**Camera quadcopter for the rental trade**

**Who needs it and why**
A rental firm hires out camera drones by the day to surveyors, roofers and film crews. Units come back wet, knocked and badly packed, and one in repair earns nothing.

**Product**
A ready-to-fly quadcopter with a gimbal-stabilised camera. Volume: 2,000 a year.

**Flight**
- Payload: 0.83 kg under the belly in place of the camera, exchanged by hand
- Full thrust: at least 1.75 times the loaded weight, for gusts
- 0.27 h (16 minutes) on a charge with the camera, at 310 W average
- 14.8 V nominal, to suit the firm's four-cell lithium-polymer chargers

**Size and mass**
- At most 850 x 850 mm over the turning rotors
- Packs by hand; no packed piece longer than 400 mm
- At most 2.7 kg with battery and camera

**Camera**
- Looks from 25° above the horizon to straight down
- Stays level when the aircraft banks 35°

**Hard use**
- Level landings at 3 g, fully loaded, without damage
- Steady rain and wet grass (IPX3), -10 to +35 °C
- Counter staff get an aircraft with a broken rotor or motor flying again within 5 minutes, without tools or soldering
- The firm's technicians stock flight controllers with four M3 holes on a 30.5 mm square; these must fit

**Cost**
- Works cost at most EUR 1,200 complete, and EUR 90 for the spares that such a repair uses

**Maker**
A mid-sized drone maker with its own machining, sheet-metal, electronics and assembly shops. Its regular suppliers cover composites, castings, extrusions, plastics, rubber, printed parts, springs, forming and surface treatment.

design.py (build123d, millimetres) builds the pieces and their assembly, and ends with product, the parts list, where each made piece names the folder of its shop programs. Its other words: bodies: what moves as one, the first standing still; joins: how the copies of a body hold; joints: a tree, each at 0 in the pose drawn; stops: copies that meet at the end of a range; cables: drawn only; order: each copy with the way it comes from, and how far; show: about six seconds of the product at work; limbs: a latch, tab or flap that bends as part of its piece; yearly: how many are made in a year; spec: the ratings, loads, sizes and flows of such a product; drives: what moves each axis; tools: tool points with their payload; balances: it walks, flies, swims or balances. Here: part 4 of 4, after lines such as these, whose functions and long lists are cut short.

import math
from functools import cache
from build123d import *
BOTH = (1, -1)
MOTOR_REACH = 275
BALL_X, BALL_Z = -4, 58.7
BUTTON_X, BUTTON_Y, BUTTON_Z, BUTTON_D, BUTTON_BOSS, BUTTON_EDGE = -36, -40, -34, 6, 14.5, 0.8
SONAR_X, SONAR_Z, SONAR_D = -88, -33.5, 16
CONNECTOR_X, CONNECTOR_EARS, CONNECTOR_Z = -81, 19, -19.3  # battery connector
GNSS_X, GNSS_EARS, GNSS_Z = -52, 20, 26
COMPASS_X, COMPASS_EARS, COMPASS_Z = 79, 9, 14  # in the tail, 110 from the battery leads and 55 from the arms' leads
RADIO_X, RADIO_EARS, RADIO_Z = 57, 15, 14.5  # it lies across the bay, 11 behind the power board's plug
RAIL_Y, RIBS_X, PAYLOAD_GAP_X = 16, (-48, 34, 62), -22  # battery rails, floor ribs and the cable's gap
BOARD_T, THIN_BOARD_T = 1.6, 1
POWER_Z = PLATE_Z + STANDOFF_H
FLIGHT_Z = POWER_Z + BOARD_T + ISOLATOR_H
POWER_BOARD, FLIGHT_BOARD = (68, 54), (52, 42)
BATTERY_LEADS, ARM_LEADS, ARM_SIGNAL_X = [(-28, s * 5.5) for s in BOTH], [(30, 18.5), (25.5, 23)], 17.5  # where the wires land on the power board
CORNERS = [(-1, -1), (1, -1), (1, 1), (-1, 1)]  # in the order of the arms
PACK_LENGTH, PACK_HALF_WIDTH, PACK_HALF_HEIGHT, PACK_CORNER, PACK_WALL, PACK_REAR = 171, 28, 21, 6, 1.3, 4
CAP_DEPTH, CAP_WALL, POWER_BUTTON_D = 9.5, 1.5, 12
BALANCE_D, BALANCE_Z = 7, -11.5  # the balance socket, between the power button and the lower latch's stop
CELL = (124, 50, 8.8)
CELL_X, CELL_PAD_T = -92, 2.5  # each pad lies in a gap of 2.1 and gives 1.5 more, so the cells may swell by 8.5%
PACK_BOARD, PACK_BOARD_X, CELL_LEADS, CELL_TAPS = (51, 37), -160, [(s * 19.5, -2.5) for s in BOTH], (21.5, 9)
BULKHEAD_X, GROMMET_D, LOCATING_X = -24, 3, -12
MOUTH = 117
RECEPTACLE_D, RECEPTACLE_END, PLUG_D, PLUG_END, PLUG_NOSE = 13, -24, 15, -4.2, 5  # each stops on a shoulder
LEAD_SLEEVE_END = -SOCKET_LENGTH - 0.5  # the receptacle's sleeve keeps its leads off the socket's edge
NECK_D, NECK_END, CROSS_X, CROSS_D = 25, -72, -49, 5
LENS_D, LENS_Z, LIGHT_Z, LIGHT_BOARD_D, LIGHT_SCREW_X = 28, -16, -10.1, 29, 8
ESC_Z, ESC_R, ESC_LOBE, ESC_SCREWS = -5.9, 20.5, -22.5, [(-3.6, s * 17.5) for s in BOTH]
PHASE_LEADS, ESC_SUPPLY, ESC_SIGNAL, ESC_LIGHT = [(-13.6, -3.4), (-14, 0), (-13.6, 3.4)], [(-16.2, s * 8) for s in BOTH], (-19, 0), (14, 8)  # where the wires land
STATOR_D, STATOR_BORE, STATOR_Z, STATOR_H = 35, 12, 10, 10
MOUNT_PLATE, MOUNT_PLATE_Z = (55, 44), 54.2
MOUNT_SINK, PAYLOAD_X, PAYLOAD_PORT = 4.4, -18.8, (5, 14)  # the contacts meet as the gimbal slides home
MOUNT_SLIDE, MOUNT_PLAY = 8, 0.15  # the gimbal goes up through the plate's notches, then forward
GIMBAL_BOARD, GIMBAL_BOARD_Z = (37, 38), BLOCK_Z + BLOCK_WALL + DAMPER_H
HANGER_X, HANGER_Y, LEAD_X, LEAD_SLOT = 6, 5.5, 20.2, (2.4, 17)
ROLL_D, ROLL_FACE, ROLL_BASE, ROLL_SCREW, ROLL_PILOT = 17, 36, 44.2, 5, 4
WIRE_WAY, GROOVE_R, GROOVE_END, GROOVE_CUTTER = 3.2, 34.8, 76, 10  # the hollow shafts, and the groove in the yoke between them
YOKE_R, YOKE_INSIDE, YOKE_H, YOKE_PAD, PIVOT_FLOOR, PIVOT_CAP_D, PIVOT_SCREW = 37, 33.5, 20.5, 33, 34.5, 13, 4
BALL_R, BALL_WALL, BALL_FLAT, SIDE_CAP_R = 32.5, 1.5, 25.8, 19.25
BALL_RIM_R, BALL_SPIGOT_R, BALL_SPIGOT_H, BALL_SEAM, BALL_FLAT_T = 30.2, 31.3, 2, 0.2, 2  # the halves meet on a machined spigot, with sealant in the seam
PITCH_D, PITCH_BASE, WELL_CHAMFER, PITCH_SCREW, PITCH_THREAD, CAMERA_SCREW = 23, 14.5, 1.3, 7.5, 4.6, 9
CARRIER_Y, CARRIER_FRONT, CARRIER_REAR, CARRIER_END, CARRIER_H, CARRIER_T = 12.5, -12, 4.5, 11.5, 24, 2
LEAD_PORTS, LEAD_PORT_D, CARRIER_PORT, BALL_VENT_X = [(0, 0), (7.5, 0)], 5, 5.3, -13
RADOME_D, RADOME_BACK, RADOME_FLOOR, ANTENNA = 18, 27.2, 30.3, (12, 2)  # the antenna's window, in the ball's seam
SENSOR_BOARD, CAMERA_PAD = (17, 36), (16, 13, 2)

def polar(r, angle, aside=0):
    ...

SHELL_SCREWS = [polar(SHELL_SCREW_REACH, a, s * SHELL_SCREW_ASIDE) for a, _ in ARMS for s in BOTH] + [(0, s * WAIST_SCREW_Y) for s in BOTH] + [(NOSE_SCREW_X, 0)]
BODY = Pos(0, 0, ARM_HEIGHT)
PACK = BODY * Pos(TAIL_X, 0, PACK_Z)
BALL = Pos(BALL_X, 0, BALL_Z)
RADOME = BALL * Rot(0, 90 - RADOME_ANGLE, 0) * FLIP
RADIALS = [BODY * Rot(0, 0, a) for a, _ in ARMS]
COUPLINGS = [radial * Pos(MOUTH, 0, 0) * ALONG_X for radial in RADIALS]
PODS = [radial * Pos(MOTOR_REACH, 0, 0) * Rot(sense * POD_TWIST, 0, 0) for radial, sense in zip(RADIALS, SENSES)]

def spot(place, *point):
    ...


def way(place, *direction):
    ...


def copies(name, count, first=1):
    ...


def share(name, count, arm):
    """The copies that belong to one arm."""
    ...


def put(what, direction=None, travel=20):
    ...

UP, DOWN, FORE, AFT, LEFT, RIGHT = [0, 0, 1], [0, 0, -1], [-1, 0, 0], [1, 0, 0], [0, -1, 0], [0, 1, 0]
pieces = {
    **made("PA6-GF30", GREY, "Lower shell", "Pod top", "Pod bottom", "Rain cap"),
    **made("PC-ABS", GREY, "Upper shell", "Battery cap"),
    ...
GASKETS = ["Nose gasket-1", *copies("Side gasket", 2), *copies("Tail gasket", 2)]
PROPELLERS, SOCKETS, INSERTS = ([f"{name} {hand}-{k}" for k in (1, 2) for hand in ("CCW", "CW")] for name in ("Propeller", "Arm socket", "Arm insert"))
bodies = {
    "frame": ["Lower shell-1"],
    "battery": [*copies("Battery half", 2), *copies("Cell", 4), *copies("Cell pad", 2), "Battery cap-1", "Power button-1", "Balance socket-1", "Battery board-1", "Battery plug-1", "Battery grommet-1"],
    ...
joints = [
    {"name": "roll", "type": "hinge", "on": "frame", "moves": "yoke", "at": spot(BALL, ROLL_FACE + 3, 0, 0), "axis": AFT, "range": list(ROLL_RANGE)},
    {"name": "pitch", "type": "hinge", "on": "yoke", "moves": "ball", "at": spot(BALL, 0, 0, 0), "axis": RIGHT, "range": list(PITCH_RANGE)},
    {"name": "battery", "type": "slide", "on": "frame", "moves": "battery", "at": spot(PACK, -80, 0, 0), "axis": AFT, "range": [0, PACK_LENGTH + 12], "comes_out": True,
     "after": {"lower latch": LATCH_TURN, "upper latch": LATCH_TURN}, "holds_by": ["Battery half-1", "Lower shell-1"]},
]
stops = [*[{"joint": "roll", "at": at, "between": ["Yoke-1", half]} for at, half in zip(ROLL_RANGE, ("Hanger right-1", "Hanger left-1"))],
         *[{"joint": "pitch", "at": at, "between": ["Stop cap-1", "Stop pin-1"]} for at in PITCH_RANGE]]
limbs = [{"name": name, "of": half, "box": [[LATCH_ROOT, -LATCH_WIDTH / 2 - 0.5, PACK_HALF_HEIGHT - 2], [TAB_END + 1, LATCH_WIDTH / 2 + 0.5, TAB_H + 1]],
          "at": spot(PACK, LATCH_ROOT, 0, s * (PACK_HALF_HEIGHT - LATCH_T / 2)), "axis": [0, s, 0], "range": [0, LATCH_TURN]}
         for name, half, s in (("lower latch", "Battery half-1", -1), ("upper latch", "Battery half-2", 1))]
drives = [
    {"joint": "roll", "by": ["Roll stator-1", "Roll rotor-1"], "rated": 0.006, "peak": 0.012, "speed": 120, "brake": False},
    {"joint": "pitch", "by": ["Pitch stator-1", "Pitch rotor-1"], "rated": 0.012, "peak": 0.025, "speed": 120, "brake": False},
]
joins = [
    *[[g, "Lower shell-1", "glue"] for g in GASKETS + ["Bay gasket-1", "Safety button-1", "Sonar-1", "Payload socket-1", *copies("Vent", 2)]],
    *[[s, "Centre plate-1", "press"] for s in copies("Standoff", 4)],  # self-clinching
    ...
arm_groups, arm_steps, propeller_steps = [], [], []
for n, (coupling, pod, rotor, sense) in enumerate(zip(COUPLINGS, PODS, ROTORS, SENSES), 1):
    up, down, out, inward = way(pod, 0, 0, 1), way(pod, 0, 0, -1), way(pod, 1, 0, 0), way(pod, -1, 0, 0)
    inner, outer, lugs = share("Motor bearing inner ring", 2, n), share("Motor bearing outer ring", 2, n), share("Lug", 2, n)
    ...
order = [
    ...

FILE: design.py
    {"group": "centre frame", "steps": [
        put("Centre plate-1"), put(copies("Standoff", 4), DOWN), put(SOCKETS, DOWN), put(copies("Socket screw", 16), UP),
        *[put(f"Arm receptacle-{n}", way(coupling, 0, 0, 1), 40) for n, coupling in enumerate(COUPLINGS, 1)],
        put("Power board-1", UP), put(copies("Isolator", 4), UP), put("Flight controller-1", UP), put(copies("Controller screw", 4), UP)]},
    put("@centre frame", UP, 30), put(copies("Root screw", 4), DOWN, 35), put(GASKETS, UP),
    {"group": "canopy", "steps": [put("Upper shell-1"), put("Satellite receiver-1", DOWN, 35), put(copies("Receiver screw", 2), DOWN, 35), put("Compass-1", DOWN), put(copies("Compass screw", 2), DOWN)]},
    put("@canopy", UP, 35), put(copies("Shell screw", len(SHELL_SCREWS)), DOWN, 45),
    *[put(f"Socket washer-{n}", way(coupling, 0, 0, 1)) for n, coupling in enumerate(COUPLINGS, 1)],
    *[step for k, side in ((1, LEFT), (2, RIGHT)) for step in (
        {"group": f"leg {k}", "steps": [put(f"Landing frame-{k}"), {"put": share("Skid sleeve", 2, k), "along": f"Landing frame-{k}"}]},
        put(f"@leg {k}", DOWN, 25), put(share("Lock screw", 2, k), side))],
    *arm_groups, *arm_steps,
    {"group": "right half", "steps": [
        put("Ball half right-1"), put("Ball vent-1", LEFT, 35), put("Video transmitter-1", LEFT, 35), put("Bearing O-ring-1", RIGHT),
        put(["Pivot bearing inner ring-1", "Pivot bearing outer ring-1"], RIGHT)]},
    {"group": "camera", "steps": [put("Camera carrier-1"), put("Camera pad-1", FORE), put("Camera-1", FORE), put("Sensor board-1", UP, 45), put(copies("Camera screw", 2), AFT, 35)]},
    {"group": "antenna", "steps": [put("Radome-1"), put("Video antenna-1", way(RADOME, 0, 0, -1))]},
    {"group": "ball", "steps": [
        put("Ball half left-1"), put(copies("Lead seal", 2), RIGHT), put(["Pitch stator-1", "Pitch rotor-1"], LEFT), put("@camera", RIGHT, 30), put(copies("Pitch stator screw", 2), RIGHT, 35),
        {"put": ["Bezel-1"], "path": [[0, 2, 0], [-20, 0, 0]]}, put("@antenna", RIGHT), put("@right half", RIGHT, 40), put(copies("Ball screw", 2), RIGHT, 40),
        put("Side cap-1", LEFT), put("Stop cap-1", RIGHT), put("Window-1", FORE)]},
    {"group": "pivot", "steps": [put("Pivot pin-1"), put("Stop pin-1", RIGHT)]},
    {"group": "left hanger", "steps": [put("Hanger left-1"), put(copies("Hanger dowel", 2), RIGHT)]},
    {"group": "gimbal", "steps": [
        put("Yoke-1"), put(["Roll stator-1", "Roll rotor-1"], AFT), put(copies("Roll rotor screw", 2), FORE, 50), put("Lead cover-1", way(BALL, -1, 0.6, 0)),
        put("@ball", FORE, 50), put("Pitch rotor dowel-1", LEFT), put(copies("Pitch rotor screw", 2), LEFT), put("@pivot", RIGHT), put(copies("Pivot screw", 2), RIGHT), put("Pivot cap-1", LEFT), put("Pivot cap-2", RIGHT),
        put("@left hanger", LEFT, 70), put("Hanger right-1", RIGHT, 70), put("Hanger tie screw-1", RIGHT, 45), put(copies("Roll stator screw", 4), AFT),
        put("Mount block-1", UP), put("Payload plug-1", UP), put(copies("Damper", 4), UP), put("Gimbal board-1", UP), put(copies("Hanger screw", 4), UP),
        put("Mount latch-1", RIGHT), put("Mount latch-2", LEFT)]},
    {"put": ["@gimbal"], "path": [[MOUNT_SLIDE, 0, 0], [0, 0, -10]]}, *propeller_steps,
    {"group": "battery front", "steps": [put("Battery board-1"), put("Battery plug-1", FORE)]},
    {"group": "battery", "steps": [
        put("Battery half-1"), *[put(copy, UP, 40) for copy in ("Cell pad-1", *copies("Cell", 4), "Cell pad-2", "@battery front", "Battery grommet-1", "Battery half-2")],
        put("Battery cap-1", AFT), put("Power button-1", AFT), put("Balance socket-1", AFT)]},
    put("@battery", AFT, PACK_LENGTH + 15),
]


def cable(d, finish, *runs):
    """runs: (body, place, points...). Straight from point to point, with bends of a little over three diameters."""
    corners = [(body, Vector(spot(place, *point))) for body, place, *points in runs for point in points]
    headings = [(b - a).normalized() for (_, a), (_, b) in zip(corners, corners[1:])]
    through = [(*corners[0], headings[0])]
    for (body, corner), before, after in zip(corners[1:], headings, headings[1:]):
        setback = 3.3 * d * math.tan(math.radians(before.get_angle(after) / 2))
        through += [(body, corner - before * setback, before), (body, corner + after * setback, after)] if setback > 0.02 else [(body, corner, after)]
    through.append((*corners[-1], headings[-1]))
    return {"d": d, "finish": finish, "through": [[body, [round(v, 2) for v in point], [round(v, 4) for v in heading]] for body, point, heading in through]}


#   14.8 V, at most 82 A lasting and 122 A for 10 s: four cells (87 and 174 A), battery board (monitor, thermistor, cut-off, four 40 A fuses), plug (90 and 150 A),
#     10 AWG to the power board, 16 AWG to each arm
#   5 V, 2 A, fused: converter on the power board, for flight controller, satellite receiver, compass, radio and sonar
#   12 V, 2 A, fused: converter on the power board, through the payload contacts to gimbal board, camera and transmitter
#   3.3 V, 0.1 A: a step-down converter on the gimbal board, for its processor, both encoders and the inertial sensor
#   9 V, 0.1 A: a regulator on each speed controller, for its gate drivers and processor
# Drivers and inputs
#   rotors: the speed controller in each pod, by three phase leads; its shunt holds it to 30 A, and to 20 A after 10 s; throttle and light come by the arm's signal lead; no encoder or brake.
#     Signal and light leads are plugged in before the board is screwed down; supply and phase leads are soldered through it from its open upper side
#   pod lights: a fused switch on the speed controller, by two leads
#   roll and pitch motors with their encoders: two 2.5 A drivers on the gimbal board, by leads of six and ten cores on plugs of 1 A a contact
#   camera, transmitter and inertial sensor: sockets on the sensor board, at the end of the ten cores. These are 0.4 thick: they are plugged in and potted before the
#     ball is closed. With the ball beside the yoke they are laid in its groove, threaded through the roll shaft with their bare crimp contacts, and shut in by the
#     cover; their slack is drawn through as the ball goes in, and the contacts are then put in the upper plug's housing
#   video antenna: a coaxial lead from the transmitter
#   satellite receiver, compass, radio, sonar and safety button: sockets on the flight controller; on the button it stops all four rotors
#   power button: it wakes the battery board's monitor from the lowest cell; the board's transistors cut every rail and the data line
#   balance socket: the cells' five taps, each fused on the battery board, by the second layer of the power button's flat cable
RED_WIRE, BLACK_WIRE, SIGNAL_WIRE, FLEX, TAB = "red rubber", "black rubber", "white plastic", "#b8741a plastic", "nickel"
ON_POWER, ON_FLIGHT, UNDER_ESC = POWER_Z + BOARD_T + 1.5, FLIGHT_Z + BOARD_T + 1.5, ESC_Z - 0.8
FORE_EDGE, AFT_EDGE, UNDER_GNSS = -FLIGHT_BOARD[0] / 2, FLIGHT_BOARD[0] / 2, GNSS_Z - 5.4
CELL_FRONT, PACK_BOARD_BACK = CELL_X - CELL[0] / 2, PACK_BOARD_X + BOARD_T
TAB_X, TAPS_Y, TAPS_Z = (CELL_FRONT + PACK_BOARD_BACK) / 2, CELL_TAPS[0], -CELL_TAPS[1]
OVER_ESC, PHASE_LOOP_X = ESC_Z + BOARD_T + 1.25, -31
ON_GIMBAL, ON_SENSOR = GIMBAL_BOARD_Z + THIN_BOARD_T + 0.9, CARRIER_FRONT + CARRIER_T + THIN_BOARD_T + 0.9
SENSOR_END, OVER_SENSOR = SENSOR_BOARD[1] / 2, SENSOR_BOARD[1] / 2 + 3.5
TRANSMITTER_Y, MOTOR_PORT_X = BALL_FLAT - BALL_FLAT_T - 3, LEAD_PORTS[1][0]
PAYLOAD_SOCKET_X, GIMBAL_SOCKET_X, BALL_SOCKET_Y, ROLL_SOCKET_Y, SENSOR_SOCKET_Y = -11.2, 12.5, 5.2, -6.9, -4.5  # on the gimbal and sensor boards
COMPASS_SOCKET_X, STRAND, STRAND_PITCH = 5.5, 0.85, 0.9


def down_the_hanger(socket_y, y):
    """From the gimbal board's socket over its edge, through the slot, and down the hollow hanger behind its bosses."""
    return [(GIMBAL_SOCKET_X + 3, socket_y, ON_GIMBAL), (LEAD_X, socket_y, ON_GIMBAL), (LEAD_X, socket_y, 41.6), (29.7, (socket_y + y) / 2, 37.6), (35.4, y, 33.2), (40.4, y, 27), (43, y, 19)]


cables = [
    *[cable(d, finish, ("frame", BODY, (CONNECTOR_X - 1, y, CONNECTOR_Z + 12), (CONNECTOR_X - 1, y, ON_POWER + 0.8), (x, y, ON_POWER + 0.8)))
      for d, finish, (x, y) in ((4.5, RED_WIRE, BATTERY_LEADS[0]), (4.5, BLACK_WIRE, BATTERY_LEADS[1]), (1.2, SIGNAL_WIRE, (BATTERY_LEADS[0][0], 0)))],
    cable(1, SIGNAL_WIRE, ("frame", BODY, (AFT_EDGE, -3, ON_FLIGHT), (42, -3, ON_FLIGHT), (42, 0, ON_POWER), (POWER_BOARD[0] / 2, 0, ON_POWER))),
    cable(1.5, SIGNAL_WIRE, ("frame", BODY, (AFT_EDGE, 9.5, ON_FLIGHT), (RADIO_X - 8, 6, ON_FLIGHT), (RADIO_X - 4, 6, RADIO_Z + BOARD_T + 3))),
    cable(0.6, SIGNAL_WIRE, ("frame", BODY, (FORE_EDGE, 0, ON_FLIGHT), (-31, 0, ON_FLIGHT), (-36, 0, UNDER_GNSS), (GNSS_X - 21, 0, UNDER_GNSS),
                             (GNSS_X - 21, 0, GNSS_Z - 0.8), (GNSS_X - 16, 0, GNSS_Z - 0.8))),
    cable(1.5, SIGNAL_WIRE, ("frame", BODY, (FORE_EDGE, 9.5, ON_FLIGHT), (-30, 9.5, ON_FLIGHT), (-36, 10, UNDER_GNSS), (SONAR_X - 3, 10, 17), (SONAR_X - 3, 3, SONAR_Z + 10))),
    cable(1.2, SIGNAL_WIRE, ("frame", BODY, (FORE_EDGE, -9.5, ON_FLIGHT), (-30, -9.5, ON_FLIGHT), (-36, -10, UNDER_GNSS), (-64, -16, 14), (-64, -32, 8), (-62, -32.3, -25),
                             (BUTTON_X, -32.8, -25), (BUTTON_X, -32.8, BUTTON_Z + BUTTON_D / 2))),
    cable(2, BLACK_WIRE, ("frame", BODY, (0, POWER_BOARD[1] / 2, ON_POWER), (0, 34.5, ON_POWER), (PAYLOAD_GAP_X, 32, -18), (PAYLOAD_GAP_X, 31, -38), (PAYLOAD_GAP_X, 12, -38),
                          (BALL_X + PAYLOAD_X, 2, -39.1))),
    cable(1.2, SIGNAL_WIRE, ("frame", BODY, (COMPASS_SOCKET_X, -FLIGHT_BOARD[1] / 2, ON_FLIGHT - 0.6), (COMPASS_SOCKET_X, -26, ON_FLIGHT - 0.6), (40, -23, 20), (64, -22, 13),
                             (70, -8, 13), (COMPASS_X - 5, -2, COMPASS_Z - BOARD_T / 2))),

    *[cable(0.3, TAB, ("battery", PACK, (CELL_FRONT, x, z), (TAB_X, x, z), (TAB_X, x, -land), (PACK_BOARD_BACK, x, -land)))
      for (x, land), z in zip(CELL_LEADS, (-1.5 * CELL[2], 1.5 * CELL[2]))],
    *[cable(0.5, SIGNAL_WIRE, ("battery", PACK, (CELL_FRONT, 10, k * CELL[2]), (TAB_X, 10, k * CELL[2]), (TAB_X, TAPS_Y, TAPS_Z + 2.5 * k),
                               (PACK_BOARD_BACK, TAPS_Y, TAPS_Z + 2.5 * k))) for k in (-1, 0, 1)],
    cable(0.5, FLEX, ("battery", PACK, (PACK_BOARD_BACK, -TAPS_Y, TAPS_Z), (TAB_X, -TAPS_Y, TAPS_Z), (TAB_X, -25.4, TAPS_Z), (BULKHEAD_X - 3.2, -25.4, TAPS_Z),
                      (BULKHEAD_X - 3.2, 0, 0), (CAP_DEPTH - 12, 0, 0))),
    cable(0.5, FLEX, ("battery", PACK, (CAP_DEPTH - 12, 0, -3), (CAP_DEPTH - 16, 0, -3), (CAP_DEPTH - 16, 0, BALANCE_Z), (CAP_DEPTH - 12, 0, BALANCE_Z))),

    # the payload lead lies in a loop, which leaves the dampers free
    *[cable(0.7, finish, ("frame", BALL, *[(x, y, ON_GIMBAL) for x, y in ((PAYLOAD_X - k, PAYLOAD_PORT[1] / 2), (PAYLOAD_X - k, 11.5 + k), (PAYLOAD_SOCKET_X + k, 11.5 + k), (PAYLOAD_SOCKET_X + k, 2))]))
      for finish, k in ((RED_WIRE, -0.9), (BLACK_WIRE, 0), (SIGNAL_WIRE, 0.9))],
    *[cable(STRAND, BLACK_WIRE, ("frame", BALL, *down_the_hanger(ROLL_SOCKET_Y + k, k - 3), (ROLL_BASE - 1.6, k - 3, ROLL_D / 2 - 0.6))) for k in (-0.5, 0.5)],
    # the ball's lead twists in the length of each hollow shaft
    *[cable(STRAND, finish, ("frame", BALL, *down_the_hanger(BALL_SOCKET_Y + k, k), (ROLL_BASE - 0.7, k, 11), (ROLL_BASE - 0.7, k, -0.3)),
            ("yoke", BALL, (GROOVE_R - 0.55, 0.3, k), *[(*polar(GROOVE_R - 0.55, -a), k) for a in range(12, 70, 8)], (7, 0.1 - YOKE_PAD, k), (-0.3, 1.1 - YOKE_PAD, k)),
            ("ball", BALL, (-0.3, SENSOR_SOCKET_Y, k), (ON_SENSOR + 3.4, SENSOR_SOCKET_Y, k)))
      for finish, k in ((RED_WIRE, -STRAND_PITCH), (BLACK_WIRE, 0), (SIGNAL_WIRE, STRAND_PITCH))],
    *[cable(0.8, SIGNAL_WIRE, ("ball", BALL, (ON_SENSOR, -3.7, s * SENSOR_END), (ON_SENSOR, -3.7, s * OVER_SENSOR), (MOTOR_PORT_X, -3.7, s * OVER_SENSOR),
                               (MOTOR_PORT_X, -3.7, s * 0.5), (MOTOR_PORT_X, -PITCH_BASE, s * 0.5))) for s in BOTH],
    cable(0.8, SIGNAL_WIRE, ("ball", BALL, (ON_SENSOR, 3.7, -SENSOR_END), (ON_SENSOR, 3.7, -OVER_SENSOR), (-15, 3.7, -OVER_SENSOR), (-15, 3.7, -11))),
    cable(0.8, SIGNAL_WIRE, ("ball", BALL, (ON_SENSOR, 3.7, SENSOR_END), (ON_SENSOR, 3.7, OVER_SENSOR), (-7, 15, OVER_SENSOR), (-4.5, TRANSMITTER_Y, 10))),
    cable(0.8, BLACK_WIRE, ("ball", BALL, (-15, 11, 0), (-15, TRANSMITTER_Y, 0), (-6, TRANSMITTER_Y, 0))),
    cable(0.8, BLACK_WIRE, ("ball", BALL, (10, TRANSMITTER_Y, -10), (10, TRANSMITTER_Y, -15), (8, 8, -23), (2, 0, -22.5)),
          ("ball", RADOME, (3, 0, 23), (3, 0, RADOME_FLOOR - ANTENNA[1]))),
]
for (sx, sy), radial, pod in zip(CORNERS, RADIALS, PODS):
    to_socket = lambda aside: ("frame", radial, (48, sx * sy * aside, ON_POWER), (68, sx * sy * aside, 0), (MOUTH + LEAD_SLEEVE_END, sx * sy * aside, 0))
    plug_x = MOUTH + PLUG_END - MOTOR_REACH
    cables += [
        *[cable(2.4, finish, ("frame", BODY, (sx * x, sy * y, ON_POWER)), to_socket(aside)) for finish, (x, y), aside in zip((RED_WIRE, BLACK_WIRE), ARM_LEADS, (-2.6, 0))],
        cable(1.5, SIGNAL_WIRE, ("frame", BODY, (sx * ARM_SIGNAL_X, sy * POWER_BOARD[1] / 2, ON_POWER), (sx * ARM_SIGNAL_X, sy * 33, ON_POWER)), to_socket(2.4)),
        *[cable(2.4, finish, ("frame", pod, (plug_x, s * 3, 0), (CROSS_X - 10, s * 5, -1), (CROSS_X + 8, s * 5, -2), (-27, s * 5.5, OVER_ESC),
                              (x, -y, OVER_ESC))) for finish, (x, y), s in zip((RED_WIRE, BLACK_WIRE), ESC_SUPPLY, (-1, 1))],
        cable(1.5, SIGNAL_WIRE, ("frame", pod, (plug_x, 0, 3), (CROSS_X - 10, -5, 3), (CROSS_X + 4, -5, 3), (-33, 0, UNDER_ESC), (ESC_SIGNAL[0] - 2, 0, UNDER_ESC))),
        # the phase leads loop into the neck, so that the pod top lifts off with its motor
        *[cable(1.6, BLACK_WIRE, ("frame", pod, (x, y, ESC_Z + BOARD_T + 0.8), (PHASE_LOOP_X, y / 2, ESC_Z + BOARD_T + 0.8), (PHASE_LOOP_X, y / 2, STATOR_Z - 2.6), (x, y / 2, STATOR_Z - 2.6)))
          for x, y in PHASE_LEADS],
        *[cable(0.9, finish, ("frame", pod, (ESC_LIGHT[0] - 2, 0.6 * s - ESC_LIGHT[1], UNDER_ESC), (7, 0.6 * s - 6, ESC_Z - 2.3), (0, 1.2 * s, LIGHT_Z + THIN_BOARD_T + 0.5)))
          for finish, s in ((RED_WIRE, -1), (BLACK_WIRE, 1))],
    ]

spin = lambda turns: {f"rotor {n}": 360 * turns for n in (1, 2, 3, 4)}

product = {
    "name": "Quadcopter with ball camera",
    "yearly": 2000,
    "balances": True,
    "pieces": pieces,
    "bodies": bodies,
    "joins": joins,
    "joints": joints,
    "stops": stops,
    "limbs": limbs,
    "drives": drives,
    "tools": [{"on": "Camera-1", "at": spot(BALL, 0, 0, 0), "payload_kg": 0}, {"on": "Mount plate-1", "at": spot(BALL, 0, 0, MOUNT_PLATE_Z), "payload_kg": 0.83}],
    "cables": cables,
    "order": order,
    "show": [
        {"move": spin(2), "seconds": 1},
        {"move": {**spin(5), "pitch": -90}, "seconds": 1.5, "steady": True},
        {"move": {**spin(7), "pitch": -30, "roll": 35}, "seconds": 1, "steady": True},
        {"move": {**spin(10), "pitch": 25, "roll": -35}, "seconds": 1.5, "steady": True},
        {"move": {**spin(12), "pitch": 0, "roll": 0}, "seconds": 1, "steady": True},
    ],
    "spec": {"grams": 2170, "volts": 14.8, "watts": 310, "run_hours": 0.27,
             "loads": [{"on": "Motor seat-1", "newtons": 15, "way": UP}, {"on": "Mount plate-1", "newtons": 25, "way": DOWN}]},
}
